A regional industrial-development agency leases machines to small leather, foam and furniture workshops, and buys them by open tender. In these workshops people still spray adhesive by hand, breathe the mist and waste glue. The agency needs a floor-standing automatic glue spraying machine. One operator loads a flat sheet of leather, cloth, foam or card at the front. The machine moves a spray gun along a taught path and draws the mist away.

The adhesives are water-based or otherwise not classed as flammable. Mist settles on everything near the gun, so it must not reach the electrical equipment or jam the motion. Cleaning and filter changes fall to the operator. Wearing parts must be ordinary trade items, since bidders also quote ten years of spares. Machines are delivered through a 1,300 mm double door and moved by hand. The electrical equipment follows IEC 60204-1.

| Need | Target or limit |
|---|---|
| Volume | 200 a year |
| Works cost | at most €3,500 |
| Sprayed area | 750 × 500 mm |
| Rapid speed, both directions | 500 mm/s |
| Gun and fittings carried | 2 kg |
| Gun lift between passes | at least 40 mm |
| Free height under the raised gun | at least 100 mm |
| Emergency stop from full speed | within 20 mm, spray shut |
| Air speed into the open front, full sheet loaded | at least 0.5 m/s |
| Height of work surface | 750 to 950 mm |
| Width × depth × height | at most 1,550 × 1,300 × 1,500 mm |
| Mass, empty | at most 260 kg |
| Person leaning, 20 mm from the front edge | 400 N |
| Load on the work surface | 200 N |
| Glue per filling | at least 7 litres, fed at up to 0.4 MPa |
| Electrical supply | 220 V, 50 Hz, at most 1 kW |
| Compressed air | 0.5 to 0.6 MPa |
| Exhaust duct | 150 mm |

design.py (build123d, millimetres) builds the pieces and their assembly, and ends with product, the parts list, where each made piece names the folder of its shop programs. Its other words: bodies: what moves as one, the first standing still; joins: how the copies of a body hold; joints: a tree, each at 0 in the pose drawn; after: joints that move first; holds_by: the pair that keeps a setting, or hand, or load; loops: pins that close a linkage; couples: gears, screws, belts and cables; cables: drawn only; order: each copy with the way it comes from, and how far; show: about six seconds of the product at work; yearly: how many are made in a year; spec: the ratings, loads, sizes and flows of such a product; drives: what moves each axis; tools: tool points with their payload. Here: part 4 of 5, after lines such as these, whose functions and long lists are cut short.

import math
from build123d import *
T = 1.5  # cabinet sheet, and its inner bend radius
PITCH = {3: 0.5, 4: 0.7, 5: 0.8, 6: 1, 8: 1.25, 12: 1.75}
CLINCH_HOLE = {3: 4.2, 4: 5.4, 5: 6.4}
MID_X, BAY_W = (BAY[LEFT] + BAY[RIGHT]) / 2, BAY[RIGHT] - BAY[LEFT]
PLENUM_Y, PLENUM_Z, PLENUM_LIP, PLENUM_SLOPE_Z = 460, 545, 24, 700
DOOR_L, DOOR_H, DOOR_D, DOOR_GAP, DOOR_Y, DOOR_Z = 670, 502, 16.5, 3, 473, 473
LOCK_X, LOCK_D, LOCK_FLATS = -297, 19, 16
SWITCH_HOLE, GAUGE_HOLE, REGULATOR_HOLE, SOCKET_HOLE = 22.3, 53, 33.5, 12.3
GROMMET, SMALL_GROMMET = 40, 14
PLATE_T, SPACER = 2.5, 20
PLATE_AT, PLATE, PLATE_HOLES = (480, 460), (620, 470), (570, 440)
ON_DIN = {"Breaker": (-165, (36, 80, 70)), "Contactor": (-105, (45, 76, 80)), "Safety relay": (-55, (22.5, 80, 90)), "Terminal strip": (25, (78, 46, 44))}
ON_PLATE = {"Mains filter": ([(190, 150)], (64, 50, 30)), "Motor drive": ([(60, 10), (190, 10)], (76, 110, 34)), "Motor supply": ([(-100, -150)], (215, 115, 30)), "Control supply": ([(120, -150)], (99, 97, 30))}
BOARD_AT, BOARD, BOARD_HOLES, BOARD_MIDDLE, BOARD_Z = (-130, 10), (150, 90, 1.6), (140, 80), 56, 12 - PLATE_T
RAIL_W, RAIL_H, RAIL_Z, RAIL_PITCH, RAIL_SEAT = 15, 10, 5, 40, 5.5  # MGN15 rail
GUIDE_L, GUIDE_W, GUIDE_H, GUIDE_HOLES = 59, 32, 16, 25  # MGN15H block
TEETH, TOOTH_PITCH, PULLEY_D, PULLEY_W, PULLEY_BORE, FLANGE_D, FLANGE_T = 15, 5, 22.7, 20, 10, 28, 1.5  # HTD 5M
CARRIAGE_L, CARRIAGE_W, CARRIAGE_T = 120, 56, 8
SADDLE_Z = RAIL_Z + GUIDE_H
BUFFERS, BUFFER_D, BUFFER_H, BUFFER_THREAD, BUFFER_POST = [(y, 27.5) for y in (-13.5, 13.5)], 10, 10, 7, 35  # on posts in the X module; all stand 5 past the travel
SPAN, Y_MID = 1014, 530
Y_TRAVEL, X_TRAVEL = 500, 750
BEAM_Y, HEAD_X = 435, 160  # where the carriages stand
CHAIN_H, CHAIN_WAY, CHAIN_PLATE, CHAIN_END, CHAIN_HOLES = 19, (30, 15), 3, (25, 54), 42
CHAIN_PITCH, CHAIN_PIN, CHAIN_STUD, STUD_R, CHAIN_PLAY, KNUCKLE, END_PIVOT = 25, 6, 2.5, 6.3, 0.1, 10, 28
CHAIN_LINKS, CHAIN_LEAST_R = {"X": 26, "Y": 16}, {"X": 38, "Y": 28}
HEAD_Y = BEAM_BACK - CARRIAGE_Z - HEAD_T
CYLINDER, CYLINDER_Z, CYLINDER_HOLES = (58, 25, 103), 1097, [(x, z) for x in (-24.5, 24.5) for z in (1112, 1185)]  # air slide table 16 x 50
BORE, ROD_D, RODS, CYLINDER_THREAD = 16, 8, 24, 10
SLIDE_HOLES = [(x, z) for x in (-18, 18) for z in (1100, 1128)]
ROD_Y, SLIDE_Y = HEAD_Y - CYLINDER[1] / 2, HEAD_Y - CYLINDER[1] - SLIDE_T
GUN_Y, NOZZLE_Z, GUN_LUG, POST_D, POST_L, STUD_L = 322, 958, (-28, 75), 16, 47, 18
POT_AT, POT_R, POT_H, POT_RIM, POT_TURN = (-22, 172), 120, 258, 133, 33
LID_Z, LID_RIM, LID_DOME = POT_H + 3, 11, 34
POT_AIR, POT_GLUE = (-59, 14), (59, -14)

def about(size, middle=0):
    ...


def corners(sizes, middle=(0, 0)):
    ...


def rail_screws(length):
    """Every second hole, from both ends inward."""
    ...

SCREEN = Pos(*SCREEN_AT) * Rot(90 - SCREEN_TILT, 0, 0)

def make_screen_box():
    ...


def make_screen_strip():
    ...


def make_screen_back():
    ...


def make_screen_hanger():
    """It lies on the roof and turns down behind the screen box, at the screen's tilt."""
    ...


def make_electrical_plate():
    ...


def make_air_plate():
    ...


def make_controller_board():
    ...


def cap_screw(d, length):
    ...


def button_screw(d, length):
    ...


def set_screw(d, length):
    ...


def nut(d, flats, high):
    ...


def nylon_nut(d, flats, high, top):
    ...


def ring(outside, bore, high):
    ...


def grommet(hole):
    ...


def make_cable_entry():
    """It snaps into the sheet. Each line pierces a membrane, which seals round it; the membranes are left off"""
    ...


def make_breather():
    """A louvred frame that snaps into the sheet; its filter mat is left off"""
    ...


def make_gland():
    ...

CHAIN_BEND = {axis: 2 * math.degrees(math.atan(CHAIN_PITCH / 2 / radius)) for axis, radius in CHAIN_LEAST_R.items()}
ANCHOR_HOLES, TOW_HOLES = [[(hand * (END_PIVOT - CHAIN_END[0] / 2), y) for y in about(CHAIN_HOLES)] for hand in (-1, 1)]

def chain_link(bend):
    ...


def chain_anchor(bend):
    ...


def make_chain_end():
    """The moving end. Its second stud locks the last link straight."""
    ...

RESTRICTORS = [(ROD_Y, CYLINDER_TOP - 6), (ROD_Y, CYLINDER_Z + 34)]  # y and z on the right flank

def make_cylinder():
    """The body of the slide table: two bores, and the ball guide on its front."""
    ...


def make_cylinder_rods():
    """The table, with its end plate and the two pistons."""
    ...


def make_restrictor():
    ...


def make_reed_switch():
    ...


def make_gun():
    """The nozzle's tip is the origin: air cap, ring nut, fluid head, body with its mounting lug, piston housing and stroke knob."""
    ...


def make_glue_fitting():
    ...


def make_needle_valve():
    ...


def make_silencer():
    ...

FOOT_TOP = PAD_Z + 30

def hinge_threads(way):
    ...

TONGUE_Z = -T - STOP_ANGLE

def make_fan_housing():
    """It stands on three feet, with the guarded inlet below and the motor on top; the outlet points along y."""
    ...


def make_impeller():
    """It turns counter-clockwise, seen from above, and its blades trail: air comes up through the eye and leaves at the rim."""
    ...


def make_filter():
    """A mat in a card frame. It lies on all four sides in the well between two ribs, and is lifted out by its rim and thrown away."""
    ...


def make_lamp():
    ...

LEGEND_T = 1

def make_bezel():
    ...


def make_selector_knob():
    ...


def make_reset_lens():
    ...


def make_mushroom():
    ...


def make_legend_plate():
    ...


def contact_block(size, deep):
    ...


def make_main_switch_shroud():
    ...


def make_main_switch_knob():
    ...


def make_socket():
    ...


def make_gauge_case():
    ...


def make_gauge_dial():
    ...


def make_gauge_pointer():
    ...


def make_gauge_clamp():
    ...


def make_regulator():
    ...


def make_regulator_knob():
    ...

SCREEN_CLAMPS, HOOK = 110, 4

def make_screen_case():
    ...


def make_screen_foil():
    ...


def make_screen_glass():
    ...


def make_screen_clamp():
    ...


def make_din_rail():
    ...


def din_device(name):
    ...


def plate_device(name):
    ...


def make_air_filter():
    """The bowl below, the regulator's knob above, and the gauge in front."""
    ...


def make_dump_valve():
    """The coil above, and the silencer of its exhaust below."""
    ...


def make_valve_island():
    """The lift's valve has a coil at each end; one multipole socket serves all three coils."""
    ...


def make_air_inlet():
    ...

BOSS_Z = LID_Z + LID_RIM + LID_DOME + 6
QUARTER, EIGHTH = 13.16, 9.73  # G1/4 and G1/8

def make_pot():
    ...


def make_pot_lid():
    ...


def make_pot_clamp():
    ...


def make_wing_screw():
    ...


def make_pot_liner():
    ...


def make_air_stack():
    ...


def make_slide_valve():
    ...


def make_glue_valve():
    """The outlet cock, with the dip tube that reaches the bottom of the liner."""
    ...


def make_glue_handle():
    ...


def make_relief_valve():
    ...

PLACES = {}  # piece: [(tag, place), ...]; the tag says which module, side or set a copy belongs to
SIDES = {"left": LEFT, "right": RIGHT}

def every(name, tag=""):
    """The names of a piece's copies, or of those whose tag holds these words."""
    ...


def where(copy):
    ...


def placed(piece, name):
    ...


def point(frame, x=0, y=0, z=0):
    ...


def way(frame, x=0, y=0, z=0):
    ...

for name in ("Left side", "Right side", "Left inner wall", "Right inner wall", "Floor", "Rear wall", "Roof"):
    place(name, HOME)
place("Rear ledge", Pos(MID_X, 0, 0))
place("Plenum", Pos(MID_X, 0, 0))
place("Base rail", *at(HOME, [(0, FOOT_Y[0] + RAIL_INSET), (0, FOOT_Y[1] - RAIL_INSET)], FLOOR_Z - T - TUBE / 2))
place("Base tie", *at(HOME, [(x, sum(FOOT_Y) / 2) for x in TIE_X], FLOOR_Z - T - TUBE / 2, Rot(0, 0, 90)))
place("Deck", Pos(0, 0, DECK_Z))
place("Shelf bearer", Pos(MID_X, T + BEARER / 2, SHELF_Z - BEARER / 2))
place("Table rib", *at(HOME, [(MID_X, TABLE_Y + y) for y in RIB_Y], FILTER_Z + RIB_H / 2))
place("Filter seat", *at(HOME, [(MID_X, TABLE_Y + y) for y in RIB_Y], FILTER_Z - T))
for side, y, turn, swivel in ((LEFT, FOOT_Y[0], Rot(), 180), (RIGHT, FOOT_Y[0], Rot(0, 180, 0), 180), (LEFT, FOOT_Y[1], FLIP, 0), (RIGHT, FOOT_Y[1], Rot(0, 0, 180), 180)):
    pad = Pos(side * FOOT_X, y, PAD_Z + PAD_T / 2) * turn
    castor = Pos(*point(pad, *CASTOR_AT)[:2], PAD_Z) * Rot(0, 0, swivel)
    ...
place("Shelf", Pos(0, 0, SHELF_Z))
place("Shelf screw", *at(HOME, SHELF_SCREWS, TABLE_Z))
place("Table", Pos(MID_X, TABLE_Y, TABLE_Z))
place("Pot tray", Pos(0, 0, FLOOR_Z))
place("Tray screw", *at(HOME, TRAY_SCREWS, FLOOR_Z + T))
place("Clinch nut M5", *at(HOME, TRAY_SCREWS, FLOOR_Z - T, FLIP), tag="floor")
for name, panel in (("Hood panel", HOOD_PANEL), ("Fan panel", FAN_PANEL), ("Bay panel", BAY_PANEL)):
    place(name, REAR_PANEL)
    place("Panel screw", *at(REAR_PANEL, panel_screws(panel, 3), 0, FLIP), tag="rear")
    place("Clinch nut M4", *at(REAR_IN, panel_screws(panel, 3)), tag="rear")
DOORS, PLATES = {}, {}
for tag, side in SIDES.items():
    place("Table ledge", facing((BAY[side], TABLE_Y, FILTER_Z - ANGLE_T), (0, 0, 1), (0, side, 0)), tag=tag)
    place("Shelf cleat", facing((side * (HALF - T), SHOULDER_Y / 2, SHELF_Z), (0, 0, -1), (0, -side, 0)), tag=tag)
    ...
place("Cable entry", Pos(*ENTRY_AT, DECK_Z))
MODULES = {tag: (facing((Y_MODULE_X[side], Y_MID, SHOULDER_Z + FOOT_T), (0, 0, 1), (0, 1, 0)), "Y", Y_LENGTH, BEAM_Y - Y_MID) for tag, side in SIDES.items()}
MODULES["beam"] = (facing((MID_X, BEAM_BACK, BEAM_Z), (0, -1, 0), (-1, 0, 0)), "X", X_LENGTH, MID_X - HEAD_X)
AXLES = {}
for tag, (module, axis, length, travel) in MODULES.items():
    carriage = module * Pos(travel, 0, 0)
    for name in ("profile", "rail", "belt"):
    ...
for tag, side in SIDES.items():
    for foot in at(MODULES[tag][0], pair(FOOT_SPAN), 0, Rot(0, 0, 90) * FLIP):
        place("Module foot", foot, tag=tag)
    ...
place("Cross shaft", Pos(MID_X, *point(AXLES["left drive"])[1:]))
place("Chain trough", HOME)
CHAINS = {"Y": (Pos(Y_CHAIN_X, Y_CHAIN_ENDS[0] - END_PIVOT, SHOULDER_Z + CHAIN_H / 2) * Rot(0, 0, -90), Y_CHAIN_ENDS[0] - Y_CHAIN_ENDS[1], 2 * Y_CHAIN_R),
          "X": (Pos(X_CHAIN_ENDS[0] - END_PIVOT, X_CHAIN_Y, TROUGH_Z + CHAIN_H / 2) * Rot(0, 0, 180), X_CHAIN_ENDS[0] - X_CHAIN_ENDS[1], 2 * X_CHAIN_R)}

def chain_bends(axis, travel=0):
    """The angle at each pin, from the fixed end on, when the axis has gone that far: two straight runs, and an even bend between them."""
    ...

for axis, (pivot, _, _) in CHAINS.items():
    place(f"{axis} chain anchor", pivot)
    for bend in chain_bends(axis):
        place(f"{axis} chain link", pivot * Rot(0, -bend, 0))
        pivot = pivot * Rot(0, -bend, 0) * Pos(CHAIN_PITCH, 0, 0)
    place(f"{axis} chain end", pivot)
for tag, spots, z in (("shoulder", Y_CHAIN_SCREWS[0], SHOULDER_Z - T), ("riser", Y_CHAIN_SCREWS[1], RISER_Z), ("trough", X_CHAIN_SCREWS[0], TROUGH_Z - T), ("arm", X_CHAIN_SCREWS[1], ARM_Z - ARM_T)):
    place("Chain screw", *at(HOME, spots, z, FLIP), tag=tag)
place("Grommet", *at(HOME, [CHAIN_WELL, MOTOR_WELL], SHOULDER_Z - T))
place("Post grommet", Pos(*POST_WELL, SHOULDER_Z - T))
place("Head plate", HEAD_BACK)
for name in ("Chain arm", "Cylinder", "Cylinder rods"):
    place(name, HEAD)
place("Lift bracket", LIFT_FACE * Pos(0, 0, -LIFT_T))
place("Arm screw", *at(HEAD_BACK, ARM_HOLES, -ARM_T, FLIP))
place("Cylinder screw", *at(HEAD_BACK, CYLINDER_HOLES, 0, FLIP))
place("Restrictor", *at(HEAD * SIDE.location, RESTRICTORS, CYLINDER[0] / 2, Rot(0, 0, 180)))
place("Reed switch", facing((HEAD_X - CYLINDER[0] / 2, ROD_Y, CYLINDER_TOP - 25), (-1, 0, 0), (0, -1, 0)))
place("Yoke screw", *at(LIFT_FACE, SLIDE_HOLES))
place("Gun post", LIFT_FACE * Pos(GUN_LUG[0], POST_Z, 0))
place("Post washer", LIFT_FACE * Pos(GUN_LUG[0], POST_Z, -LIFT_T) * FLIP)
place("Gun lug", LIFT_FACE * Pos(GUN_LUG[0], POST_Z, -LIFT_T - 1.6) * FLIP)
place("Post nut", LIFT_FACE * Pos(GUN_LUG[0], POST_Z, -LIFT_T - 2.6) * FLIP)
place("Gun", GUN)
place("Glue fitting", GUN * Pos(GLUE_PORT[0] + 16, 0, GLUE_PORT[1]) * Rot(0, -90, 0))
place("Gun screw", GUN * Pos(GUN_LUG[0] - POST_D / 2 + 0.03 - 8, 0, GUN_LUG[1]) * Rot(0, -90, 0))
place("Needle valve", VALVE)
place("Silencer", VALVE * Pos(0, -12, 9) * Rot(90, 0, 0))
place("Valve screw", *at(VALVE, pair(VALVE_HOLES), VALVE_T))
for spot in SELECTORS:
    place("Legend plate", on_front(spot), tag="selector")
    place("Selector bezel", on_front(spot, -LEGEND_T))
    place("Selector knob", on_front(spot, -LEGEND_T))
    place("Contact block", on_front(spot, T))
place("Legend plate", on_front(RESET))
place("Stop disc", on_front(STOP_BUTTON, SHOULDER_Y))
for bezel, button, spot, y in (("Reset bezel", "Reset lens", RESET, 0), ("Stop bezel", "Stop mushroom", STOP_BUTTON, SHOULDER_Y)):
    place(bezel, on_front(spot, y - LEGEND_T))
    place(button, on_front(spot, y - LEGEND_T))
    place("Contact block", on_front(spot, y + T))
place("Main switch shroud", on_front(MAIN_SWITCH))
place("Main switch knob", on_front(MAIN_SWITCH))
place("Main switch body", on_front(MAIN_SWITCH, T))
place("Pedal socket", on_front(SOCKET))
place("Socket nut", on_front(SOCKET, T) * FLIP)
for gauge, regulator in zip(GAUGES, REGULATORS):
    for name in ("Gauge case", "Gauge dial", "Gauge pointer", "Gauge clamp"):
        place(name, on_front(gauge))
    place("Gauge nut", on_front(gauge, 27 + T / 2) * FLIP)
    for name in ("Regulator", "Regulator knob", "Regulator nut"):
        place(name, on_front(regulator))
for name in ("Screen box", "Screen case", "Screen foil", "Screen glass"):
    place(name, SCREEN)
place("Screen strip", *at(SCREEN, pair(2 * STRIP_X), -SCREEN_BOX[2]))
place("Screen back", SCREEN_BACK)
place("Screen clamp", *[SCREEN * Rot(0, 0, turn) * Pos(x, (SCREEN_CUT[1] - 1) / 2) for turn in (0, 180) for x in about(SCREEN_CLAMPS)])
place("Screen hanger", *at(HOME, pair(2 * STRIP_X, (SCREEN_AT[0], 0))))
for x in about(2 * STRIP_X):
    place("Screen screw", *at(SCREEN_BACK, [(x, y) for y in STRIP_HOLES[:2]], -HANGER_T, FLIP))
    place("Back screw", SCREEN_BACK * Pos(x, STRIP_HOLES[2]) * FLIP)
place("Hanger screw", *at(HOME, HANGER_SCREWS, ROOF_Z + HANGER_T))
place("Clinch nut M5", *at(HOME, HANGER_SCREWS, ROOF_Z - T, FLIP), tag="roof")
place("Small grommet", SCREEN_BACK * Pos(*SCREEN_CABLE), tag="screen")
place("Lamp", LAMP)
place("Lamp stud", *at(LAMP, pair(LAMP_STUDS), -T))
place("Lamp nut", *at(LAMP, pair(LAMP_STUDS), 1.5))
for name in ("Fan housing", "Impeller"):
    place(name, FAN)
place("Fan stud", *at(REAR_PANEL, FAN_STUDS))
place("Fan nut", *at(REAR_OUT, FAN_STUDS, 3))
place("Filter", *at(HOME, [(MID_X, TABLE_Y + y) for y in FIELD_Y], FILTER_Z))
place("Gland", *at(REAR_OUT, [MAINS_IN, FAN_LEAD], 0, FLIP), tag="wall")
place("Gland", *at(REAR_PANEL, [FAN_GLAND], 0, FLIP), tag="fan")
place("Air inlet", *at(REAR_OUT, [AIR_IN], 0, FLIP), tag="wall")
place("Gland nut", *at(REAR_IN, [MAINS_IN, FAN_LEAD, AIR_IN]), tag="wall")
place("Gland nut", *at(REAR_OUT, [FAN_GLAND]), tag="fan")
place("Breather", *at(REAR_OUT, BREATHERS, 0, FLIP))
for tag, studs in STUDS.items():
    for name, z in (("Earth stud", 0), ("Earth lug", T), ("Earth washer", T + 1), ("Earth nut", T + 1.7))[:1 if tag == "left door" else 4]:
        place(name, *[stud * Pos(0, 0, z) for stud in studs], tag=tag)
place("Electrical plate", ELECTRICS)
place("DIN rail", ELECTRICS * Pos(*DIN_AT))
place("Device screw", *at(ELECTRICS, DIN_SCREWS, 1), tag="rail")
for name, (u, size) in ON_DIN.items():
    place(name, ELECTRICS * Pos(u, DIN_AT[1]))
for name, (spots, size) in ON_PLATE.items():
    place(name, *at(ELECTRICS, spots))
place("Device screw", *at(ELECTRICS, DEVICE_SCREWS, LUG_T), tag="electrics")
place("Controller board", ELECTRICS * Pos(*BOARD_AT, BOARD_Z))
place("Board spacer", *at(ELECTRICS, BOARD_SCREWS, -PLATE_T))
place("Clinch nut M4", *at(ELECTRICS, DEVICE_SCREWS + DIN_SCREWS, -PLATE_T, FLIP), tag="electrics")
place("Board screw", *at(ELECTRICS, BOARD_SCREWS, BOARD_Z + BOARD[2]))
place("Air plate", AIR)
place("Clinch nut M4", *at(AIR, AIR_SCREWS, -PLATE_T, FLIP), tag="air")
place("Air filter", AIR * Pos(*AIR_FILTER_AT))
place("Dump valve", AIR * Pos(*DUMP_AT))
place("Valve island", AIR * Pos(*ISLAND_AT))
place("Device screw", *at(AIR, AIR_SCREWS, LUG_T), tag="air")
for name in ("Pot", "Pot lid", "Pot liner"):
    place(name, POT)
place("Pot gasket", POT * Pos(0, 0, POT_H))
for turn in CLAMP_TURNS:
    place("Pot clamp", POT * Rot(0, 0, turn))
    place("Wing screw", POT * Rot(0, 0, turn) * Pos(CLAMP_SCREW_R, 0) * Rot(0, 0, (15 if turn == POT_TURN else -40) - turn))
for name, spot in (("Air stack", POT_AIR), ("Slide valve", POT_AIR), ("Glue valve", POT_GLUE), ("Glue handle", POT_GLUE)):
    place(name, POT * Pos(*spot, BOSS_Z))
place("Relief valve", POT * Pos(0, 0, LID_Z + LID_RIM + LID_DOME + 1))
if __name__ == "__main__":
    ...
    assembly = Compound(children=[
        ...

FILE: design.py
        *placed(chain_anchor(CHAIN_BEND["X"]), "X chain anchor"),  # X chain anchor
        *placed(make_chain_end(), "X chain end"),  # X chain end
        *placed(chain_link(CHAIN_BEND["Y"]), "Y chain link"),  # Y chain link
        *placed(chain_anchor(CHAIN_BEND["Y"]), "Y chain anchor"),  # Y chain anchor
        *placed(make_chain_end(), "Y chain end"),  # Y chain end
        *placed(button_screw(4, 16), "Chain screw"),  # Chain screw
        *placed(button_screw(4, 12), "Arm screw"),  # Arm screw
        *placed(make_cylinder(), "Cylinder"),  # Cylinder
        *placed(make_cylinder_rods(), "Cylinder rods"),  # Cylinder rods
        *placed(make_restrictor(), "Restrictor"),  # Restrictor
        *placed(make_reed_switch(), "Reed switch"),  # Reed switch
        *placed(cap_screw(4, 16), "Cylinder screw"),  # Cylinder screw
        *placed(cap_screw(4, 12), "Yoke screw"),  # Yoke screw
        *placed(ring(16, 8.4, 1.6), "Post washer"),  # Post washer
        *placed(ring(16, 8.4, 1), "Gun lug"),  # Gun lug
        *placed(nylon_nut(8, 13, 6.8, 9.2), "Post nut"),  # Post nut
        *placed(make_gun(), "Gun"),  # Gun
        *placed(make_glue_fitting(), "Glue fitting"),  # Glue fitting
        *placed(set_screw(6, 8), "Gun screw"),  # Gun screw
        *placed(make_needle_valve(), "Needle valve"),  # Needle valve
        *placed(make_silencer(), "Silencer"),  # Silencer
        *placed(cap_screw(3, 25), "Valve screw"),  # Valve screw
        *placed(make_legend_plate(), "Legend plate"),  # Legend plate
        *placed(make_bezel(), "Selector bezel"),  # Selector bezel
        *placed(make_selector_knob(), "Selector knob"),  # Selector knob
        *placed(make_bezel(), "Reset bezel"),  # Reset bezel
        *placed(make_reset_lens(), "Reset lens"),  # Reset lens
        *placed(make_bezel(), "Stop bezel"),  # Stop bezel
        *placed(make_mushroom(), "Stop mushroom"),  # Stop mushroom
        *placed(ring(60, SWITCH_HOLE, LEGEND_T), "Stop disc"),  # Stop disc
        *placed(contact_block((34, 34), 46), "Contact block"),  # Contact block
        *placed(make_main_switch_shroud(), "Main switch shroud"),  # Main switch shroud
        *placed(make_main_switch_knob(), "Main switch knob"),  # Main switch knob
        *placed(contact_block((50, 54), 70), "Main switch body"),  # Main switch body
        *placed(make_socket(), "Pedal socket"),  # Pedal socket
        *placed(nut(12, 15, 3), "Socket nut"),  # Socket nut
        *placed(make_gauge_case(), "Gauge case"),  # Gauge case
        *placed(make_gauge_dial(), "Gauge dial"),  # Gauge dial
        *placed(make_gauge_pointer(), "Gauge pointer"),  # Gauge pointer
        *placed(make_gauge_clamp(), "Gauge clamp"),  # Gauge clamp
        *placed(nut(10, 14, 4), "Gauge nut"),  # Gauge nut
        *placed(make_regulator(), "Regulator"),  # Regulator
        *placed(make_regulator_knob(), "Regulator knob"),  # Regulator knob
        *placed(ring(42, 33, 11), "Regulator nut"),  # Regulator nut
        *placed(make_screen_box(), "Screen box"),  # Screen box
        *placed(make_screen_strip(), "Screen strip"),  # Screen strip
        *placed(make_screen_back(), "Screen back"),  # Screen back
        *placed(make_screen_hanger(), "Screen hanger"),  # Screen hanger
        *placed(make_screen_case(), "Screen case"),  # Screen case
        *placed(make_screen_foil(), "Screen foil"),  # Screen foil
        *placed(make_screen_glass(), "Screen glass"),  # Screen glass
        *placed(make_screen_clamp(), "Screen clamp"),  # Screen clamp
        *placed(button_screw(4, 12), "Screen screw"),  # Screen screw
        *placed(button_screw(4, 6), "Back screw"),  # Back screw
        *placed(cap_screw(5, 10), "Hanger screw"),  # Hanger screw
        *placed(make_lamp(), "Lamp"),  # Lamp
        *placed(ring(4, 0, 10), "Lamp stud"),  # Lamp stud
        *placed(nylon_nut(4, 7, 3.2, 5), "Lamp nut"),  # Lamp nut
        *placed(make_fan_housing(), "Fan housing"),  # Fan housing
        *placed(make_impeller(), "Impeller"),  # Impeller
        *placed(ring(5, 0, 12), "Fan stud"),  # Fan stud
        *placed(nylon_nut(5, 8, 4.7, 6.2), "Fan nut"),  # Fan nut
        *placed(make_filter(), "Filter"),  # Filter
        *placed(grommet(GROMMET), "Grommet"),  # Grommet
        *placed(grommet(SMALL_GROMMET + 6), "Post grommet"),  # Post grommet
        *placed(grommet(SMALL_GROMMET), "Small grommet"),  # Small grommet
        *placed(make_cable_entry(), "Cable entry"),  # Cable entry
        *placed(make_breather(), "Breather"),  # Breather
        *placed(make_gland(), "Gland"),  # Gland
        *placed(make_air_inlet(), "Air inlet"),  # Air inlet
        *placed(nut(16, 22, 5), "Gland nut"),  # Gland nut
        *placed(ring(6, 0, 16), "Earth stud"),  # Earth stud
        *placed(ring(16, 6.4, 1), "Earth lug"),  # Earth lug
        *placed(ring(11, 6.4, 0.7), "Earth washer"),  # Earth washer
        *placed(nut(6, 10, 5.2), "Earth nut"),  # Earth nut
        *placed(make_electrical_plate(), "Electrical plate"),  # Electrical plate
        *placed(make_air_plate(), "Air plate"),  # Air plate
        *placed(make_controller_board(), "Controller board"),  # Controller board
        *placed(nut(6, 10, SPACER), "Plate spacer"),  # Plate spacer
        *placed(button_screw(6, 10), "Plate screw"),  # Plate screw
        *placed(ring(CLINCH_HOLE[3], 3, BOARD_Z + PLATE_T), "Board spacer"),  # Board spacer
        *placed(button_screw(3, 6), "Board screw"),  # Board screw
        *placed(make_din_rail(), "DIN rail"),  # DIN rail
        *placed(din_device("Breaker"), "Breaker"),  # Breaker
        *placed(din_device("Contactor"), "Contactor"),  # Contactor
        *placed(din_device("Safety relay"), "Safety relay"),  # Safety relay
        *placed(din_device("Terminal strip"), "Terminal strip"),  # Terminal strip
        *placed(plate_device("Mains filter"), "Mains filter"),  # Mains filter

        *placed(plate_device("Motor drive"), "Motor drive"),  # Motor drive
        *placed(plate_device("Motor supply"), "Motor supply"),  # Motor supply
        *placed(plate_device("Control supply"), "Control supply"),  # Control supply
        *placed(make_air_filter(), "Air filter"),  # Air filter
        *placed(make_dump_valve(), "Dump valve"),  # Dump valve
        *placed(make_valve_island(), "Valve island"),  # Valve island
        *placed(button_screw(4, 8), "Device screw"),  # Device screw
        *placed(make_pot(), "Pot"),  # Pot
        *placed(make_pot_lid(), "Pot lid"),  # Pot lid
        *placed(make_pot_liner(), "Pot liner"),  # Pot liner
        *placed(ring(2 * POT_RIM - 5, 2 * POT_R - 6, LID_Z - POT_H + 0.5), "Pot gasket"),  # Pot gasket
        *placed(make_pot_clamp(), "Pot clamp"),  # Pot clamp
        *placed(make_wing_screw(), "Wing screw"),  # Wing screw
        *placed(make_air_stack(), "Air stack"),  # Air stack
        *placed(make_slide_valve(), "Slide valve"),  # Slide valve
        *placed(make_glue_valve(), "Glue valve"),  # Glue valve
        *placed(make_glue_handle(), "Glue handle"),  # Glue handle
        *placed(make_relief_valve(), "Relief valve"),  # Relief valve
    ])

# ---------------------------------------------------------------- the product

SHEET, MILD, GALVANISED, STAINLESS = "steel DC01", "mild steel S235", "galvanised steel DX51D", "stainless steel 304"
ALLOY, EXTRUDED = "aluminium 6061-T6", "aluminium 6063-T6"
WHITE, PANEL_BLUE, POT_GREEN = "#efeee9 paint", "#0873c8 paint", "#35856a paint"
ANODISED, GREY_ANODISED = "#2c2c2f anodised", "#8e8a86 anodised"

# Units that are bought whole
LEVELLER, CASTOR = "levelling foot M12, pad 100", "swivel castor 75 mm with brake, 100 kg"
HINGE, LOCK = "cabinet hinge 48 x 48, raised pin", "quarter-turn cam lock 19 mm"
FLANGED_BEARING = "flanged ball bearing F688-2RS, 8 x 16 x 5"
Y_GUIDE, X_GUIDE = [f"linear guide MGN15H with wipers and grease nipple, rail {length}" for length in (640, 960)]
X_STEPPER, Y_STEPPER = [f"closed-loop stepper motor NEMA 23, {torque} N m, 48 V 4 A, with 1000-line encoder" for torque in (1.2, 3)]
LIFT = "slide-table air cylinder, two bores of 16, stroke 50, ball guide for 15 N m, with a reed switch"
X_CARRIER, Y_CARRIER = [f"drag chain 15 x 30, R{CHAIN_LEAST_R[axis]}, {CHAIN_LINKS[axis]} links, with end brackets" for axis in "XY"]
SPRAY_GUN, PILOT_VALVE = "automatic air spray gun, nozzle 0.8, stainless", "3/2 solenoid valve 24 V 2.5 W, with silencer"
SELECTOR, RESET_BUTTON, STOP = "selector switch head 22 mm", "lit push button head 22 mm, 24 V", "emergency stop head 22 mm, mushroom 40"
ISOLATOR, GAUGE, REGULATOR = "main switch handle, red on yellow", "panel pressure gauge 50 mm, 1 MPa", "air regulator AR2000 with back-flow valve, G1/4"
TOUCHSCREEN = "touchscreen 7 inch, 24 V 7 W, with USB port"
BLOWER = "centrifugal fan, backward-curved wheel 250, 230 V 380 W, 920 m3/h at 520 Pa, non-sparking, vapour-tight EC motor, with guards"
PRESSURE_POT = "pressure pot 10 litres, 0.4 MPa, with liner, gasket and four clamps"
AIR_COCK, GLUE_COCK = "hand slide valve G1/4 on a tee, for 6 mm tube", "stainless ball valve G1/4 with dip tube, for 6 mm tube"


def made(folder, material, finish):
    return {"folder": folder, "material": material, "finish": finish}


def standard(size, finish=None):
    return {"bought": size} | ({"finish": finish} if finish else {})


def bought(name, material, finish, grams, threads=None):
    return {"bought": name, "material": material, "finish": finish, "grams": grams} | ({"threads": threads} if threads else {})


def male(d, start, end, pitch=None):
    return {"male": True, "d": d, "pitch": pitch or PITCH[d], "from": start, "to": end}


def female(d, start, end, pitch=None):
    return male(d, start, end, pitch) | {"male": False}


GUIDE_THREADS = [female(3, (x, y, SADDLE_Z), (x, y, SADDLE_Z - 4.5)) for x, y in corners((GUIDE_HOLES, GUIDE_HOLES))]
ANCHOR_THREADS, TOW_THREADS = [[female(4, (x, y, -CHAIN_H / 2), (x, y, CHAIN_H / 2)) for x, y in spots] for spots in (ANCHOR_HOLES, TOW_HOLES)]
QUARTER_THREAD = [male(QUARTER, (0, 0, 0), (0, 0, -10), 1.337)]
CYLINDER_THREADS = [*[female(4, (x, HEAD_Y, z), (x, HEAD_Y - CYLINDER_THREAD, z)) for x, z in CYLINDER_HOLES], *[female(5, (CYLINDER[0] / 2, y, z), (CYLINDER[0] / 2 - 3.4, y, z)) for y, z in RESTRICTORS]]
LID_THREADS = [*[female(QUARTER, (x, y, BOSS_Z), (x, y, BOSS_Z - 14), 1.337) for x, y in (POT_AIR, POT_GLUE)], female(EIGHTH, (0, 0, BOSS_Z - 5), (0, 0, BOSS_Z - 14), 0.907)]
BEZEL_THREAD, COLLAR_THREAD = [male(22, (0, 0, 0), (0, 0, -14), 1)], [female(22, (0, 0, 0), (0, 0, -15), 1)]


EARTH_SET = ("Earth stud", "Earth lug", "Earth washer", "Earth nut")


def those(tag, *names):
    return [copy for name in names if name in PLACES for copy in every(name, tag)]


def riding(tag):
    return those(tag, "Y guide block", "X guide block", "Saddle", "Saddle screw", "Carriage", "Clamp screw", "Dowel", "Load screw")


def turning(tag):
    return those(tag, "Pulley", "Pulley screw", "Drive shaft", "Through shaft", "Motor coupling", "Shaft coupling", "X rotor", "Y rotor") + every("Drive bearing inner ring", tag)


def idling(tag):
    return every("Idler", tag) + every("Idler bearing outer ring", tag)


BODIES = {
    "frame": [],
    "beam": riding("left") + riding("right") + [c for c in those("beam", *PLACES) if c not in riding("beam") + turning("beam") + idling("beam")]
    + those("", "Left riser", "Right riser", "Beam cleat", "Cleat screw", "Chain trough", "Y chain end", "X chain anchor") + every("Chain screw", "riser") + every("Chain screw", "trough"),
    "head": riding("beam") + those("", "Head plate", "Chain arm", "Arm screw", "Cylinder", "Cylinder screw", "Restrictor", "Reed switch", "X chain end") + every("Chain screw", "arm"),
    "lift": those("", "Cylinder rods", "Lift bracket", "Yoke screw", "Gun post", "Post washer", "Gun lug", "Post nut", "Gun", "Glue fitting", "Gun screw", "Needle valve", "Silencer", "Valve screw"),
    "Y drive": turning("right") + turning("left") + ["Cross shaft-1"],
    "X drive": turning("beam"),
    **{f"{tag} idler": idling(tag) for tag in MODULES},
    "impeller": ["Impeller-1"],
    **{f"{axis} link {k}": [link] for axis in CHAINS for k, link in enumerate(every(f"{axis} chain link"), 1)},
    **{f"{tag} door": those(tag, "Door", "Door leaf", "Lock body", "Lock nut", *EARTH_SET) + every("Hinge screw", f"{tag} swinging") for tag in SIDES},
    **{f"{tag} lock": those(tag, "Lock barrel", "Lock tongue", "Tongue screw") for tag in SIDES},
}


def joined(how, firsts, seconds):
    """Pairs in turn; a single copy goes with all of the other list."""
    count = max(len(firsts), len(seconds))
    return [[firsts[k * len(firsts) // count], seconds[k * len(seconds) // count], how] for k in range(count)]


WALLS, SKINS = ["Left inner wall-1", "Right inner wall-1"], ["Left side-1", "Right side-1"]
JOINS = [
    # MIG stitch welds; the seams that show are ground flush, and those of plenum, deck and door frame are sealed, before coating
    *[j for rail in every("Base rail") for j in joined("weld", every("Base tie"), [rail])],
    *joined("weld", every("Corner pad"), every("Base rail")),
    *joined("weld", every("Base rail") + WALLS + SKINS + ["Rear wall-1"], ["Floor-1"]),
    *[j for name in ("Module seat", "Table ledge") for j in joined("weld", every(name), WALLS)],
    *[j for copy in those("", "Shelf bearer", "Plenum", "Rear ledge", "Rear wall") for j in joined("weld", [copy], WALLS)],
    *[j for rib in every("Table rib") for j in joined("weld", [rib], every("Table ledge"))], *joined("weld", every("Filter seat"), every("Table rib")),
    *joined("weld", ["Plenum-1", "Rear ledge-1", "Roof-1", "Deck-1", *SKINS], ["Rear wall-1"]),
    *joined("weld", ["Deck-1"], [WALLS[1], SKINS[1]]), ["Plenum-1", "Shelf bearer-1", "weld"], *joined("weld", every("Shelf cleat"), SKINS),
    *joined("weld", WALLS, SKINS), *joined("weld", ["Roof-1"], SKINS),
    *joined("weld", every("Hinge post"), SKINS), *joined("weld", those("", "Door stop", "Door frame"), SKINS), *joined("weld", those("", "Door stop", "Hinge post"), ["Floor-1"]),
    *joined("weld", every("Screen strip"), ["Screen box-1"]),
    # Self-clinching nuts and studs: the sheet flows into their undercut and knurl, which are left off
    *joined("press", every("Clinch nut M5", "floor"), ["Floor-1"]),
    *joined("press", every("Clinch nut M5", "roof") + every("Lamp stud"), ["Roof-1"]),
    *joined("press", those("rear", "Clinch nut M4", "Earth stud"), ["Rear wall-1"]), *joined("press", every("Fan stud") + every("Earth stud", "fan"), ["Fan panel-1"]),
    *joined("press", every("Earth stud", "wall"), WALLS[1:]), *joined("press", every("Earth stud", "door"), every("Door")),
    *joined("press", every("Clinch nut M4", "electrics") + every("Board spacer"), ["Electrical plate-1"]), *joined("press", every("Clinch nut M4", "air"), ["Air plate-1"]),
    *joined("press", every("Clinch nut M4", "left") + every("Clinch nut M4", "right"), SKINS),
    # Bearings, dowels and couplings. The ring that turns is pressed; the one that stands is a push fit, shut in by caps or spacers.
    *joined("press", every("Idler bearing outer ring"), every("Idler")),
    *[j for tag in MODULES for j in joined("press", every("Drive bearing inner ring", tag), those(tag, "Drive shaft", "Through shaft"))],
    *joined("press", every("Dowel"), every("Carriage")), *joined("press", every("Datum pin"), every("Module seat")),
    *joined("press", every("Gauge pointer"), every("Gauge case")),
    *[j for tag in ("right", "beam") for j in joined("clamp", every("Motor coupling", tag), those(tag, "Drive shaft", "Through shaft", "X rotor", "Y rotor"))],
    *[j for tag in SIDES for j in joined("clamp", every("Shaft coupling", tag), those(tag, "Drive shaft", "Through shaft") + ["Cross shaft-1"])],
    # What sticks or clips on, and what lies loose
    *joined("snap", those("", *ON_DIN), ["DIN rail-1"]), *joined("snap", every("Breather"), ["Rear wall-1"]),
    *joined("snap", every("Cable entry"), [*WALLS, "Deck-1"]), *joined("snap", every("Small grommet", "wall"), WALLS),
    *joined("clamp", every("Screen clamp"), ["Screen case-1"]), ["Door seal-1", "Door stop-1", "glue"], ["Door gasket-1", "Door frame-1", "glue"],
    *joined("glue", every("Y guard"), every("Y profile")), *joined("glue", every("X guard"), every("X profile")),
    *joined("rests", ["Table-1"], every("Table rib")), *[j for ledge in every("Table ledge") for j in joined("rests", every("Filter"), [ledge])],
    *joined("rests", every("Filter")[:-1], every("Filter seat")), *joined("rests", every("Filter")[1:], every("Filter seat")),
    ["Pot-1", "Pot tray-1", "rests"], *joined("rests", ["Pot liner-1", "Pot gasket-1"], ["Pot-1"]),
]

UP, DOWN, FORE, AFT = [0, 0, 1], [0, 0, -1], [0, -1, 0], [0, 1, 0]
OUT_FRONT, OUT_LEFT, OUT_RIGHT = [0, -1000, 0], [-250, 0, 0], [250, 0, 0]


def put(copies, heading, travel):
    return {"put": [copies] if isinstance(copies, str) else copies, "from": heading, "travel": travel}


def led(copies, *moves):
    return {"put": [copies] if isinstance(copies, str) else copies, "path": list(moves)}


def along_axis(copies, travel=30, back=1, then=()):
    """Screws, nuts and the like, each along its own axis and then out of the cabinet; those that come the same way share a step."""
    steps = {}
    for copy in copies:
        steps.setdefault(tuple(way(where(copy), z=back)), []).append(copy)
    return [led(group, [travel * v for v in heading], *then) if then else put(group, list(heading), travel) for heading, group in steps.items()]


def group(name, first, *steps):
    return {"group": name, "steps": [{"put": [first] if isinstance(first, str) else first}, *steps]}


def rings(tag):
    return those(tag, *[f"{end} bearing {race} ring" for end in ("Drive", "Idler") for race in ("inner", "outer")])


def module_steps(tag):
    """A belt module is built on the bench, its belt is tensioned to 100 N a run, and it is run by hand over its stroke."""
    module, axis, length, travel = MODULES[tag]
    drive, idler, top = f"{tag} drive", f"{tag} idler", way(module, z=1)
    cheeks = lambda mark: [step for hand in ("near", "far") for step in along_axis(every("Bearing cap", f"{mark} {hand}"), 40) + along_axis(every("Cap screw", f"{mark} {hand}"))]
    buffers = lambda mark: along_axis(every("Buffer post", mark), 10) + along_axis(every("Buffer", mark), 10)
    covered = [screw for screw, (x, _) in zip(every("Rail screw", tag), rail_screws(length)) if abs(x - travel) < CARRIAGE_L / 2 + 5]
    pushed = {copy: way(module, x=4 * RAIL_PITCH) for copy in those(tag, f"{axis} guide block", "Saddle", "Saddle screw")}
    motor = [] if tag == "left" else [*along_axis(every("Motor mount", tag), 40), *along_axis(every("Mount screw", tag), 70), *along_axis(every("Motor coupling", tag), 50),
                                      *along_axis(those(tag, f"{axis} motor", f"{axis} rotor"), 40), *along_axis(every("Motor screw", tag), 120)]
    return [
        group(drive, every("Drive block", tag), put(every("Pulley", tag), way(module, x=-1), 50), *along_axis(those(tag, "Drive shaft", "Through shaft"), 90),
              *along_axis(every("Pulley screw", tag)), *along_axis(rings(drive), 40), *cheeks(drive), *buffers(drive), *motor),
        group(f"{tag} idler wheel", every("Idler", tag), *along_axis(rings(f"{idler} far"), 15), *along_axis(every("Idler sleeve", tag), 25), *along_axis(rings(f"{idler} near"), 15)),
        group(idler, every("Idler block", tag), put(f"@{tag} idler wheel", way(module, x=1), 50), put(every("Idler spacer", tag), way(module, x=1), 50), *along_axis(every("Idler axle", tag), 60),
              *along_axis(every("Tension screw", tag)), *cheeks(idler), *buffers(idler)),
        group(f"{tag} guide", those(tag, f"{axis} rail", f"{axis} guide block"), put(every("Saddle", tag), top, 30), *along_axis(every("Saddle screw", tag))),
        group(f"{tag} module", every(f"{axis} profile", tag), put(every(f"{axis} guard", tag), way(module, x=1), length), put(f"@{tag} guide", way(module, x=1), length),
              put([screw for screw in every("Rail screw", tag) if screw not in covered], top, 60), put(covered, top, 60) | {"aside": pushed},
              put(f"@{drive}", way(module, x=1), 60), put(f"@{idler}", way(module, x=-1), 60), *along_axis(every("End cover", tag), 10), *along_axis(every("End screw", tag), 70),
              {"put": every(f"{axis} belt", tag), "in_place": "threaded"}, put(every("Carriage", tag), top, 30), *along_axis(every("Clamp screw", tag)), *along_axis(every("Dowel", tag)),
              *along_axis(those(tag, "Home switch", "Grease plug")), *along_axis(every("Switch screw", tag)), *along_axis(every("Module foot", tag)), *along_axis(every("Foot screw", tag))),
    ]


def earthing(tag):
    return [step for name in EARTH_SET[1:] for step in along_axis(every(name, tag))]


def door_steps(tag):
    """The door stands open while its hinges are screwed to the cabinet and its lock gets the tongue."""
    out, hinges = way(DOORS[tag], z=1), zip(every("Frame leaf", tag), every("Door leaf", tag))
    swung = {"aside": {copy: [500 * v for v in out] for copy in BODIES[f"{tag} door"] + every("Lock barrel", tag)}}
    doorway = lambda copy: ([0, DOOR_Y - round(where(copy).position.Y), 0], [250 * v for v in out])
    inside = [(screw, 1) for screw in every("Hinge screw", f"{tag} fixed")] + [(every("Lock tongue", tag)[0], -1), (every("Tongue screw", tag)[0], 1)]
    return [put(those(tag, "Door seal", "Door gasket"), out, 30),
            group(f"{tag} door", every("Door", tag), put(every("Earth stud", tag), out, 20), *earthing(tag), *[put(list(leaves), out, 20) for leaves in hinges], *along_axis(every("Hinge screw", f"{tag} swinging")),
                  put(those(tag, "Lock body", "Lock barrel"), out, 40), *along_axis(every("Lock nut", tag))),
            put(f"@{tag} door", out, 60), *[step | swung for copy, back in inside for step in along_axis([copy], 30, back, doorway(copy))]]


def plate_screws(tag):
    """They go in from the bay; one of them lies in the sump, and is reached through its hatch."""
    screws = every("Plate screw", f"{tag} bay")
    hidden = [s for s in screws if where(s).position.Y > PLENUM_Y and where(s).position.Z > PLENUM_Z]
    return along_axis([s for s in screws if s not in hidden], 60, then=[OUT_FRONT]) + along_axis(hidden, BAY_W / 2, then=[[0, 400, 0]])


def units(*names):
    return [list(copies) for copies in zip(*map(every, names))]


ORDER = [
    # Weld the cabinet
    {"put": every("Base rail")}, put(every("Base tie"), UP, 60), put(every("Corner pad"), DOWN, 30),
    group("floor", "Floor-1", *along_axis(every("Clinch nut M5", "floor"), 10)), put("@floor", UP, 80),
    *[step for wall, tag in zip(WALLS, SIDES) for step in (group(f"{tag} inner wall", wall, put(every("Module seat", tag), DOWN, 40), put(every("Table ledge", tag), [-SIDES[tag], 0, 0], 40),
                                                                 *along_axis(every("Earth stud", "wall"), 20, -1)[:tag == "right"]), put(f"@{tag} inner wall", UP, 60))],
    put("Deck-1", [1, 0, 0], 300), put("Shelf bearer-1", FORE, 200), put("Plenum-1", DOWN, 60),
    *[step for k, (rib, seat) in enumerate(units("Table rib", "Filter seat"), 1) for step in (group(f"rib {k}", rib, put(seat, DOWN, 20)), put(f"@rib {k}", UP, 200))],
    group("rear wall", "Rear wall-1", *along_axis(every("Clinch nut M4", "rear"), 10), put(every("Earth stud", "rear"), AFT, 20)),
    put("@rear wall", AFT, 60), put("Rear ledge-1", UP, 200),
    *[step for skin, tag in zip(SKINS, SIDES) for step in (group(f"{tag} side", skin, put(those(tag, "Door stop", "Door frame", "Hinge post", "Shelf cleat"), [-SIDES[tag], 0, 0], 40), *along_axis(every("Clinch nut M4", tag), 10)), put(f"@{tag} side", [SIDES[tag], 0, 0], 300))],
    group("roof", "Roof-1", *along_axis(every("Clinch nut M5", "roof"), 10), put(every("Lamp stud"), UP, 20)), put("@roof", UP, 60),
    # After coating: castors, feet and inlets
    *[put(unit, DOWN, 30) for unit in units("Castor fork", "Castor wheel")],
    *[led([bolt for k, bolt in enumerate(every("Castor bolt")) if (where(bolt).position.Y - where(f"Castor fork-{k // 4 + 1}").position.Y) * hand > 0], [0, 0, -14], [0, 12 * hand, 0], [0, 0, -120]) for hand in (-1, 1)],
    *[step for k, (pad, stem, lock) in enumerate(units("Foot pad", "Foot stem", "Foot nut")) for step in (group(f"foot {k + 1}", [pad, stem], put(lock, UP, 60)), put(f"@foot {k + 1}", DOWN, 50))],
    *along_axis(those("wall", "Gland", "Air inlet") + every("Breather")), *along_axis(every("Gland nut", "wall")), *earthing("rear"), *earthing("wall"),
    *along_axis(every("Grommet") + every("Post grommet") + every("Small grommet", "wall") + every("Cable entry"), 15), put(every("Datum pin"), UP, 30),
    # Modules and gantry. Each Y module is laid against its datum pins and shimmed level; their screws, the set screws and the castors' bolts get medium thread-locker.
    *module_steps("right"), led("@right module", [0, 0, 10], [-200, 0, 0], [0, -950, 0]), *along_axis(every("Seat screw", "right"), 80),
    *along_axis(every("Shaft coupling", "right")), led("Cross shaft-1", [-20, 0, 0], [0, 0, 80], [0, -900, 0]), put(every("Shaft coupling", "left"), [-1, 0, 0], 30),
    *module_steps("left"), led("@left module", [-20, 0, 0], [0, -950, 0]), *along_axis(every("Seat screw", "left"), 80),
    *[step for tag in SIDES for step in (group(f"{tag} riser", f"{tag.title()} riser-1", put(every("Beam cleat", tag), UP, 20), *along_axis(every("Cleat screw", f"{tag} foot"))),
                                         put(f"@{tag} riser", UP, 40), *along_axis(every("Load screw", tag)))],
    *module_steps("beam"), led("@beam module", [0, 0, 14], [0, -600, 0]), *along_axis(every("Cleat screw", "lower")), put("Chain trough-1", AFT, 60), *along_axis(every("Cleat screw", "upper")),
    group("head plate", "Head plate-1", put(those("", "Cylinder", "Cylinder rods", "Reed switch"), FORE, 20), *along_axis(every("Cylinder screw")), *along_axis(every("Restrictor")),
          put("Chain arm-1", AFT, 20), *along_axis(every("Arm screw"))), put("@head plate", FORE, 200), *along_axis(every("Load screw", "beam")),
    group("lift", "Lift bracket-1", put("Gun post-1", FORE, 30), *[step for name in ("Post washer", "Gun lug", "Post nut") for step in along_axis(every(name))],
          put(["Needle valve-1", "Silencer-1"], FORE, 30), *along_axis(every("Valve screw"))),
    put("@lift", FORE, 100), *along_axis(every("Yoke screw")), put(["Gun-1", "Glue fitting-1"], FORE, 60), *along_axis(["Gun screw-1"], 15),
    # Each link's cheeks are sprung open over the pins of the next.
    *[group(f"{axis} chain", f"{axis} chain anchor-1", *[{"put": [link], "in_place": "opened"} for link in those("", f"{axis} chain link", f"{axis} chain end")]) for axis in CHAINS],
    led("@Y chain", [0, 0, 2], OUT_FRONT), led("@X chain", [0, 0, 2], [-120, 0, 0], [0, 0, 40], OUT_FRONT),
    *[step for tag, travel, out in (("shoulder", 45, OUT_RIGHT), ("riser", 18, OUT_RIGHT), ("trough", 60, OUT_FRONT), ("arm", 20, OUT_FRONT)) for step in along_axis(every("Chain screw", tag), travel, then=[out])],
    # Switches, gauges and regulators
    put(those("", "Legend plate", "Stop disc"), FORE, 20),
    *[put(unit, FORE, 30) for names in (("Selector bezel", "Selector knob"), ("Reset bezel", "Reset lens"), ("Stop bezel", "Stop mushroom"), ("Main switch shroud", "Main switch knob")) for unit in units(*names)],
    led(every("Contact block")[:-1] + ["Main switch body-1"], [0, 300, 0], [0, 0, -30], OUT_RIGHT), led(every("Contact block")[-1], [0, 300, 0], OUT_RIGHT),
    put("Pedal socket-1", FORE, 30), led("Socket nut-1", [0, 300, 0], OUT_RIGHT),
    *[put(unit, FORE, 60) for unit in units("Gauge case", "Gauge dial", "Gauge pointer")], led(every("Gauge clamp"), [0, 300, 0], OUT_LEFT), led(every("Gauge nut"), [0, 300, 0], OUT_LEFT),
    *[led(unit, [0, 300, 0], OUT_LEFT) for unit in units("Regulator", "Regulator knob")], put(every("Regulator nut"), FORE, 60),
    # Electrics and air
    group("electrics", "Electrical plate-1", *along_axis(every("Clinch nut M4", "electrics"), 10), *along_axis(every("Board spacer"), 20, -1),
          *along_axis(every("Plate spacer", "right"), 20, -1), *along_axis(every("Plate screw", "right inside")), *along_axis(["DIN rail-1"]), *along_axis(every("Device screw", "rail")),
          *along_axis(those("", *ON_DIN, *ON_PLATE)), *along_axis(every("Device screw", "electrics"), 50), *along_axis(["Controller board-1"]), *along_axis(every("Board screw"))),
    led("@electrics", [20, 0, 0], [0, -7, DOOR_Z - PLATE_AT[1]], [280, 0, 0]), *plate_screws("right"),
    group("air", "Air plate-1", *along_axis(every("Clinch nut M4", "air"), 10), *along_axis(every("Plate spacer", "left"), 20, -1), *along_axis(every("Plate screw", "left inside")), *along_axis(those("", "Air filter", "Dump valve", "Valve island")), *along_axis(every("Device screw", "air"), 70)),
    put("@air", [-1, 0, 0], 200), *plate_screws("left"),
    put("Lamp-1", DOWN, 30), *along_axis(every("Lamp nut"), 50, then=[OUT_FRONT]),
    # Blower, screen, shelf, filters, table, panels, doors and pot
    group("blower", "Fan panel-1", put(every("Fan stud") + every("Earth stud", "fan"), AFT, 20), *earthing("fan"), *along_axis(every("Gland", "fan")), *along_axis(every("Gland nut", "fan")),
          put(["Fan housing-1", "Impeller-1"], FORE, 120), *along_axis(every("Fan nut"), 20)),
    led("@blower", [0, 0, 4], [0, 420, 0]),
    group("screen", "Screen box-1", *along_axis(every("Screen strip"), 20, -1), *along_axis(those("", "Screen case", "Screen foil", "Screen glass"), 50), *[led(clamp, way(where(clamp), y=HOOK + 1), way(SCREEN, z=-90)) for clamp in every("Screen clamp")],
          *along_axis(["Screen back-1"], 20, -1), *along_axis(every("Small grommet", "screen"), 15, -1), put(every("Screen hanger"), way(SCREEN, z=-1), 20), *along_axis(those("", "Screen screw", "Back screw"), 14)),
    put("@screen", FORE, 100), *along_axis(every("Hanger screw")),
    put("Shelf-1", FORE, 200), *along_axis(every("Shelf screw")), *[led(copy, [0, 0, 50], [0, -900, 0]) for copy in those("", "Filter", "Table")], put("Pot tray-1", UP, 30), *along_axis(every("Tray screw")),
    *door_steps("left"), *door_steps("right"),
    *[put(every("Side panel", tag), [side, 0, 0], 30) for tag, side in SIDES.items()], put(["Hood panel-1", "Bay panel-1"], AFT, 30), *along_axis(every("Panel screw")),
    group("pot", those("", "Pot", "Pot lid", "Pot liner", "Pot gasket", "Pot clamp", "Wing screw"), put(["Air stack-1", "Slide valve-1"], UP, 40), put(["Glue valve-1", "Glue handle-1"], UP, BOSS_Z), put("Relief valve-1", UP, 30)),
    led("@pot", [0, 0, 10], OUT_FRONT),
]

DEGREES_A_MM = 360 / (TEETH * TOOTH_PITCH)
Y_RANGE, X_RANGE = about(Y_TRAVEL, Y_MID - BEAM_Y), about(X_TRAVEL, MID_X - HEAD_X)


def axle_joint(name, on, mark, hand=1):
    """Its axis points so that it turns forward when the belt's upper run goes toward the drive end."""
    return {"name": name, "type": "hinge", "on": on, "moves": name, "at": point(AXLES[mark]), "axis": way(MODULES[mark.split()[0]][0], y=hand)}


def chain_hinges(axis, base):
    return [{"name": f"{axis} link {k}", "type": "hinge", "on": f"{axis} link {k - 1}" if k > 1 else base, "moves": f"{axis} link {k}", "at": point(where(link)), "axis": way(where(link), y=-1),
             "range": [-bend, CHAIN_BEND[axis] - bend], "limp": True} for k, (link, bend) in enumerate(zip(every(f"{axis} chain link"), chain_bends(axis)), 1)]


def run(*stations):
    steps, here, clock = [], (0, 0, 0), 0
    for *there, seconds in stations:
        count = math.ceil(max(abs(b - a) for a, b in zip(here, there)) / CHAIN_PITCH)
        for k in range(1, count + 1):
            move = {axis: a + (b - a) * k / count for axis, a, b in zip("XYZ", here, there)}
            move |= {f"{axis} link {n}": now - drawn for axis in CHAINS for n, (now, drawn) in enumerate(zip(chain_bends(axis, move[axis]), chain_bends(axis)), 1)}
            steps.append({"move": move | {"fan": 1440 * (clock + seconds * k / count)}, "seconds": seconds / count, "steady": True})
        here, clock = there, clock + seconds
    return steps


product = {
    "name": "CNC glue spraying machine, 750 x 500",
    "yearly": 200,
    "pieces": {
        # Welded cabinet
        "Left side": made("left_side", SHEET, WHITE),
        "Right side": made("right_side", SHEET, WHITE),
        "Left inner wall": made("left_inner_wall", SHEET, WHITE),
        "Right inner wall": made("right_inner_wall", SHEET, WHITE),
        "Floor": made("floor", SHEET, WHITE),
        "Rear wall": made("rear_wall", SHEET, WHITE),
        "Rear ledge": made("rear_ledge", SHEET, WHITE),
        "Roof": made("roof", SHEET, WHITE),
        "Plenum": made("plenum", SHEET, WHITE),
        "Deck": made("deck", SHEET, WHITE),
        "Base rail": made("base_rail", MILD, WHITE),
        "Base tie": made("base_tie", MILD, WHITE),
        "Corner pad": made("corner_pad", MILD, WHITE),
        "Module seat": made("module_seat", MILD, WHITE),
        "Shelf bearer": made("shelf_bearer", MILD, WHITE),
        "Shelf cleat": made("shelf_cleat", MILD, WHITE),
        "Table ledge": made("table_ledge", MILD, WHITE),
        "Table rib": made("table_rib", MILD, WHITE),
        "Filter seat": made("filter_seat", SHEET, WHITE),
        "Door stop": made("door_stop", MILD, WHITE),
        "Door frame": made("door_frame", SHEET, WHITE),
        "Hinge post": made("hinge_post", MILD, WHITE),
        "Clinch nut M4": standard("CLINCH M4"),
        "Clinch nut M5": standard("CLINCH M5"),
        # Feet and castors
        "Foot pad": bought(LEVELLER, "PA6", "black plastic", 140),
        "Foot stem": bought(LEVELLER, "steel", "zinc steel", 160, [male(12, (0, 0, FOOT_TOP), (0, 0, 75))]),
        "Foot nut": standard("ISO4032 M12"),
        "Castor fork": bought(CASTOR, "steel", "zinc steel", 480),
        "Castor wheel": bought(CASTOR, "PA6", "black plastic", 140),
        "Castor bolt": standard("ISO4017 M8x12"),
        # Shelf, table, panels and doors
        "Shelf": made("shelf", MILD, "#f6f6f6 paint"),
        "Shelf screw": standard("ISO10642 M4x8", STAINLESS),
        "Table": made("table", SHEET, "#e6e5e0 paint"),
        "Pot tray": made("pot_tray", SHEET, WHITE),
        "Tray screw": standard("ISO7380 M5x6", STAINLESS),
        "Side panel": made("side_panel", SHEET, PANEL_BLUE),
        "Hood panel": made("hood_panel", SHEET, PANEL_BLUE),
        "Bay panel": made("bay_panel", SHEET, PANEL_BLUE),
        "Fan panel": made("fan_panel", SHEET, PANEL_BLUE),
        "Door": made("door", SHEET, PANEL_BLUE),
        "Panel screw": standard("ISO7380 M4x6", STAINLESS),
        "Frame leaf": bought(HINGE, "zinc", "black paint", 45, hinge_threads(1)),
        "Door leaf": bought(HINGE, "zinc", "black paint", 35, hinge_threads(-1)),
        "Hinge screw": standard("ISO7380 M4x6"),
        "Door seal": bought("self-adhesive EPDM foam strip 10 x 3", "foam", "black rubber", 2),
        "Door gasket": bought("self-adhesive EPDM foam strip 10 x 5, laid as a ring", "foam", "black rubber", 16),
        "Lock body": bought(LOCK, "zinc", "chrome", 35, [male(LOCK_D, (0, 0, 0), (0, 0, TONGUE_Z + 0.1), 1)]),
        "Lock barrel": bought(LOCK, "zinc", "chrome", 22, [female(4, (0, 0, TONGUE_Z - 2.4), (0, 0, TONGUE_Z + 8))]),
        "Lock nut": bought("lock nut M19 x 1", "steel", "zinc steel", 7, [female(LOCK_D, (0, 0, 0), (0, 0, 4), 1)]),
        "Lock tongue": bought("cam lock tongue 41 mm", "steel", "zinc steel", 16),
        "Tongue screw": standard("ISO7380 M4x8"),
        # Belt modules
        "Y profile": made("y_profile", EXTRUDED, GREY_ANODISED),
        "X profile": made("x_profile", EXTRUDED, GREY_ANODISED),
        "Y guard": made("y_guard", EXTRUDED, ANODISED),
        "X guard": made("x_guard", EXTRUDED, ANODISED),
        "Grease plug": bought("blanking plug for an 8 mm hole", "rubber NBR", "black rubber", 0.4),
        "Drive block": made("drive_block", ALLOY, ANODISED),
        "Idler block": made("idler_block", ALLOY, ANODISED),
        "Saddle": made("saddle", ALLOY, ANODISED),
        "Carriage": made("carriage", ALLOY, ANODISED),
        "Motor mount": made("motor_mount", ALLOY, ANODISED),
        "Bearing cap": made("bearing_cap", ALLOY, ANODISED),
        "End cover": made("end_cover", ALLOY, ANODISED),
        "Module foot": made("module_foot", ALLOY, ANODISED),
        "Idler spacer": made("idler_spacer", "brass C360", "brass"),
        "Idler sleeve": made("idler_sleeve", "brass C360", "brass"),
        "Drive shaft": made("drive_shaft", "steel C45", "blackened steel"),
        "Through shaft": made("through_shaft", "steel C45", "blackened steel"),
        "Idler axle": made("idler_axle", "steel C45", "blackened steel"),
        "Cross shaft": made("cross_shaft", "steel C45", "blackened steel"),
        "Y rail": bought(Y_GUIDE, "steel", "steel", 680),
        "X rail": bought(X_GUIDE, "steel", "steel", 1020),
        "Y guide block": bought(Y_GUIDE, "steel", "steel", 92, GUIDE_THREADS),
        "X guide block": bought(X_GUIDE, "steel", "steel", 92, GUIDE_THREADS),
        "Y belt": bought("open timing belt HTD 5M x 15, steel cords, cut to 1430", "TPU", "#3a3835 rubber", 90),
        "X belt": bought("open timing belt HTD 5M x 15, steel cords, cut to 2070", "TPU", "#3a3835 rubber", 130),
        "Pulley": bought("timing pulley HTD 5M, 15 teeth, bore 10", "aluminium", "aluminium", 17, [female(4, (-PULLEY_D / 2, 0, 0), (-PULLEY_BORE / 2, 0, 0))]),
        "Idler": bought("timing idler pulley HTD 5M, 15 teeth, with two seats of 16", "aluminium", "aluminium", 10),
        "Pulley screw": standard("ISO4026 M4x5"),
        "Drive bearing inner ring": bought(FLANGED_BEARING, "steel", "steel", 1.5),
        "Drive bearing outer ring": bought(FLANGED_BEARING, "steel", "steel", 3),
        "Idler bearing inner ring": standard("BEARING 688"),
        "Idler bearing outer ring": standard("BEARING 688"),
        "Buffer": bought("polyurethane buffer 10 x 10, 90 Shore A, with an M3 stud", "TPU", "black rubber", 1.5, [male(3, (0, 0, 0), (0, 0, -6))]),
        "Buffer post": bought("hexagon spacer M3 x 35, male and female", "steel", "zinc steel", 7, [male(3, (0, 0, 0), (0, 0, -6)), female(3, (0, 0, BUFFER_POST), (0, 0, BUFFER_POST - BUFFER_THREAD))]),
        "X motor": bought(X_STEPPER, "steel", "#2a2a2c paint", 640),
        "X rotor": bought(X_STEPPER, "steel", "steel", 180),
        "Y motor": bought(Y_STEPPER, "steel", "#2a2a2c paint", 1200),
        "Y rotor": bought(Y_STEPPER, "steel", "steel", 560),
        "Motor coupling": bought("jaw coupling 20 x 25, clamp hubs, 5 N m, bores 8 and 8", "aluminium", "#8fbf95 paint", 17),
        "Shaft coupling": bought("bellows coupling 25 x 30, clamp hubs, 2.5 N m, bores 8 and 12", "aluminium", "aluminium", 30),
        "Home switch": bought("flat inductive proximity switch 24 V NPN, 3 mm on all metals", "PA6", "grey plastic", 8),
        "Rail screw": standard("ISO4762 M3x10"),
        "Saddle screw": standard("ISO4762 M3x10"),
        "Switch screw": standard("ISO4762 M3x10", STAINLESS),
        "Clamp screw": standard("ISO4762 M4x16", STAINLESS),
        "End screw": standard("ISO4762 M4x60", STAINLESS),
        "Tension screw": standard("ISO4762 M4x25"),
        "Cap screw": standard("ISO7380 M4x10", STAINLESS),
        "Mount screw": standard("ISO4762 M4x16"),
        "Motor screw": standard("ISO4762 M5x16"),
        "Foot screw": standard("ISO10642 M5x14"),
        "Seat screw": standard("ISO4762 M5x16", "blackened steel"),
        "Load screw": standard("ISO4762 M5x16", STAINLESS),

        "Dowel": standard("ISO2338 4x14"),
        "Datum pin": standard("ISO2338 6x20"),
        # Beam and head
        "Left riser": made("left_riser", ALLOY, ANODISED),
        "Right riser": made("right_riser", ALLOY, ANODISED),
        "Beam cleat": made("beam_cleat", ALLOY, ANODISED),
        "Head plate": made("head_plate", ALLOY, ANODISED),
        "Lift bracket": made("lift_bracket", ALLOY, ANODISED),
        "Chain trough": made("chain_trough", SHEET, "black paint"),
        "Chain arm": made("chain_arm", "aluminium 5052-H32", ANODISED),
        "Gun post": made("gun_post", STAINLESS, "stainless steel"),
        "Cleat screw": standard("ISO4762 M5x20"),
        "X chain link": bought(X_CARRIER, "PA6", "black plastic", 7),
        "X chain anchor": bought(X_CARRIER, "PA6", "black plastic", 14, ANCHOR_THREADS),
        "X chain end": bought(X_CARRIER, "PA6", "black plastic", 14, TOW_THREADS),
        "Y chain link": bought(Y_CARRIER, "PA6", "black plastic", 7),
        "Y chain anchor": bought(Y_CARRIER, "PA6", "black plastic", 14, ANCHOR_THREADS),
        "Y chain end": bought(Y_CARRIER, "PA6", "black plastic", 14, TOW_THREADS),
        "Chain screw": standard("ISO7380 M4x16"),
        "Arm screw": standard("ISO7380 M4x12"),
        "Cylinder": bought(LIFT, "aluminium", ANODISED, 400, CYLINDER_THREADS),
        "Cylinder rods": bought(LIFT, "aluminium", ANODISED, 330, [female(4, (x, SLIDE_Y, z), (x, SLIDE_Y + CYLINDER_THREAD, z)) for x, z in SLIDE_HOLES]),
        "Restrictor": bought("flow restrictor M5, for 4 mm tube", "brass", "nickel", 8, [male(5, (0, 0, 0), (0, 0, -3))]),
        "Reed switch": bought(LIFT, "PA6", "black plastic", 4),
        "Cylinder screw": standard("ISO4762 M4x16"),
        "Yoke screw": standard("ISO4762 M4x12"),
        "Post washer": standard("ISO7089 M8"),
        "Gun lug": bought("ring terminal M8", "copper", "tin", 1.5),
        "Post nut": standard("ISO7040 M8"),
        "Gun": bought(SPRAY_GUN, "stainless steel 304", "#dcdcda paint", 465, [female(6, (GUN_LUG[0] - 14, 0, GUN_LUG[1]), (GUN_LUG[0] - POST_D / 2, 0, GUN_LUG[1]))]),
        "Glue fitting": bought(SPRAY_GUN, "PA6", "#3a4fa8 plastic", 15),
        "Gun screw": standard("ISO4026 M6x8", STAINLESS),
        "Needle valve": bought(PILOT_VALVE, "aluminium", ANODISED, 65),
        "Silencer": bought(PILOT_VALVE, "brass", "brass", 6),
        "Valve screw": standard("ISO4762 M3x25", STAINLESS),
        # Controls
        "Legend plate": bought("legend holder for 22 mm switches", "PA6", "black plastic", 2),
        "Selector bezel": bought(SELECTOR, "zinc", "chrome", 25, BEZEL_THREAD),
        "Selector knob": bought(SELECTOR, "PA6", "black plastic", 5),
        "Reset bezel": bought(RESET_BUTTON, "zinc", "chrome", 25, BEZEL_THREAD),
        "Reset lens": bought(RESET_BUTTON, "PC", "#9c1c24 plastic", 4),
        "Stop bezel": bought(STOP, "zinc", "chrome", 25, BEZEL_THREAD),
        "Stop mushroom": bought(STOP, "PA6", "#e8353c plastic", 14),
        "Stop disc": bought("emergency stop disc 60 mm", "ABS", "#f5e423 plastic", 3),
        "Contact block": bought("contact block with collar and set screws, 2 NO and 2 NC, 250 V 10 A", "PA6", "dark grey plastic", 35, COLLAR_THREAD),
        "Main switch shroud": bought(ISOLATOR, "ABS", "#f7a823 plastic", 45, BEZEL_THREAD),
        "Main switch knob": bought(ISOLATOR, "ABS", "#d8232a plastic", 20),
        "Main switch body": bought("switch disconnector, 2 poles, 250 V 25 A", "PA6", "dark grey plastic", 130, COLLAR_THREAD),
        "Pedal socket": bought("socket GX12, 2 pins", "brass", "nickel", 7, [male(12, (0, 0, 0), (0, 0, -12), 1)]),
        "Socket nut": bought("panel nut M12 x 1", "brass", "nickel", 2, [female(12, (0, 0, 0), (0, 0, 3), 1)]),
        "Gauge case": bought(GAUGE, "steel", "#c9c7c2 paint", 80, [male(10, (0, 0, -24), (0, 0, -40), 1)]),
        "Gauge dial": bought(GAUGE, "aluminium", "#f4f4fa paint", 4),
        "Gauge pointer": bought(GAUGE, "aluminium", "black paint", 0.2),
        "Gauge clamp": bought("U-clamp for a 50 mm gauge", "steel", "zinc steel", 22),
        "Gauge nut": bought("panel nut M10 x 1", "brass", "brass", 3, [female(10, (0, 0, 0), (0, 0, 4), 1)]),
        "Regulator": bought(REGULATOR, "aluminium", "dark grey paint", 180, [male(33, (0, 0, -T), (0, 0, 12), 1.5)]),
        "Regulator knob": bought(REGULATOR, "PA6", "black plastic", 15),
        "Regulator nut": bought("panel nut M33 x 1.5", "PA6", "black plastic", 6, [female(33, (0, 0, 0), (0, 0, 11), 1.5)]),
        "Screen box": made("screen_box", SHEET, WHITE),
        "Screen strip": made("screen_strip", MILD, WHITE),
        "Screen back": made("screen_back", SHEET, WHITE),
        "Screen hanger": made("screen_hanger", MILD, "black paint"),
        "Screen case": bought(TOUCHSCREEN, "ABS", "#3c3d40 plastic", 480),
        "Screen foil": bought(TOUCHSCREEN, "PET", "#808488 plastic", 10),
        "Screen glass": bought(TOUCHSCREEN, "glass", "#343a4a plastic", 13),
        "Screen clamp": bought("panel clamp for a touchscreen", "steel", "zinc steel", 8),
        "Screen screw": standard("ISO7380 M4x12"),
        "Back screw": standard("ISO7380 M4x6"),
        "Hanger screw": standard("ISO4762 M5x10", "blackened steel"),
        "Lamp": bought("LED bar lamp 24 V 12 W", "aluminium", "white plastic", 260),
        "Lamp stud": standard("STUD M4x10"),
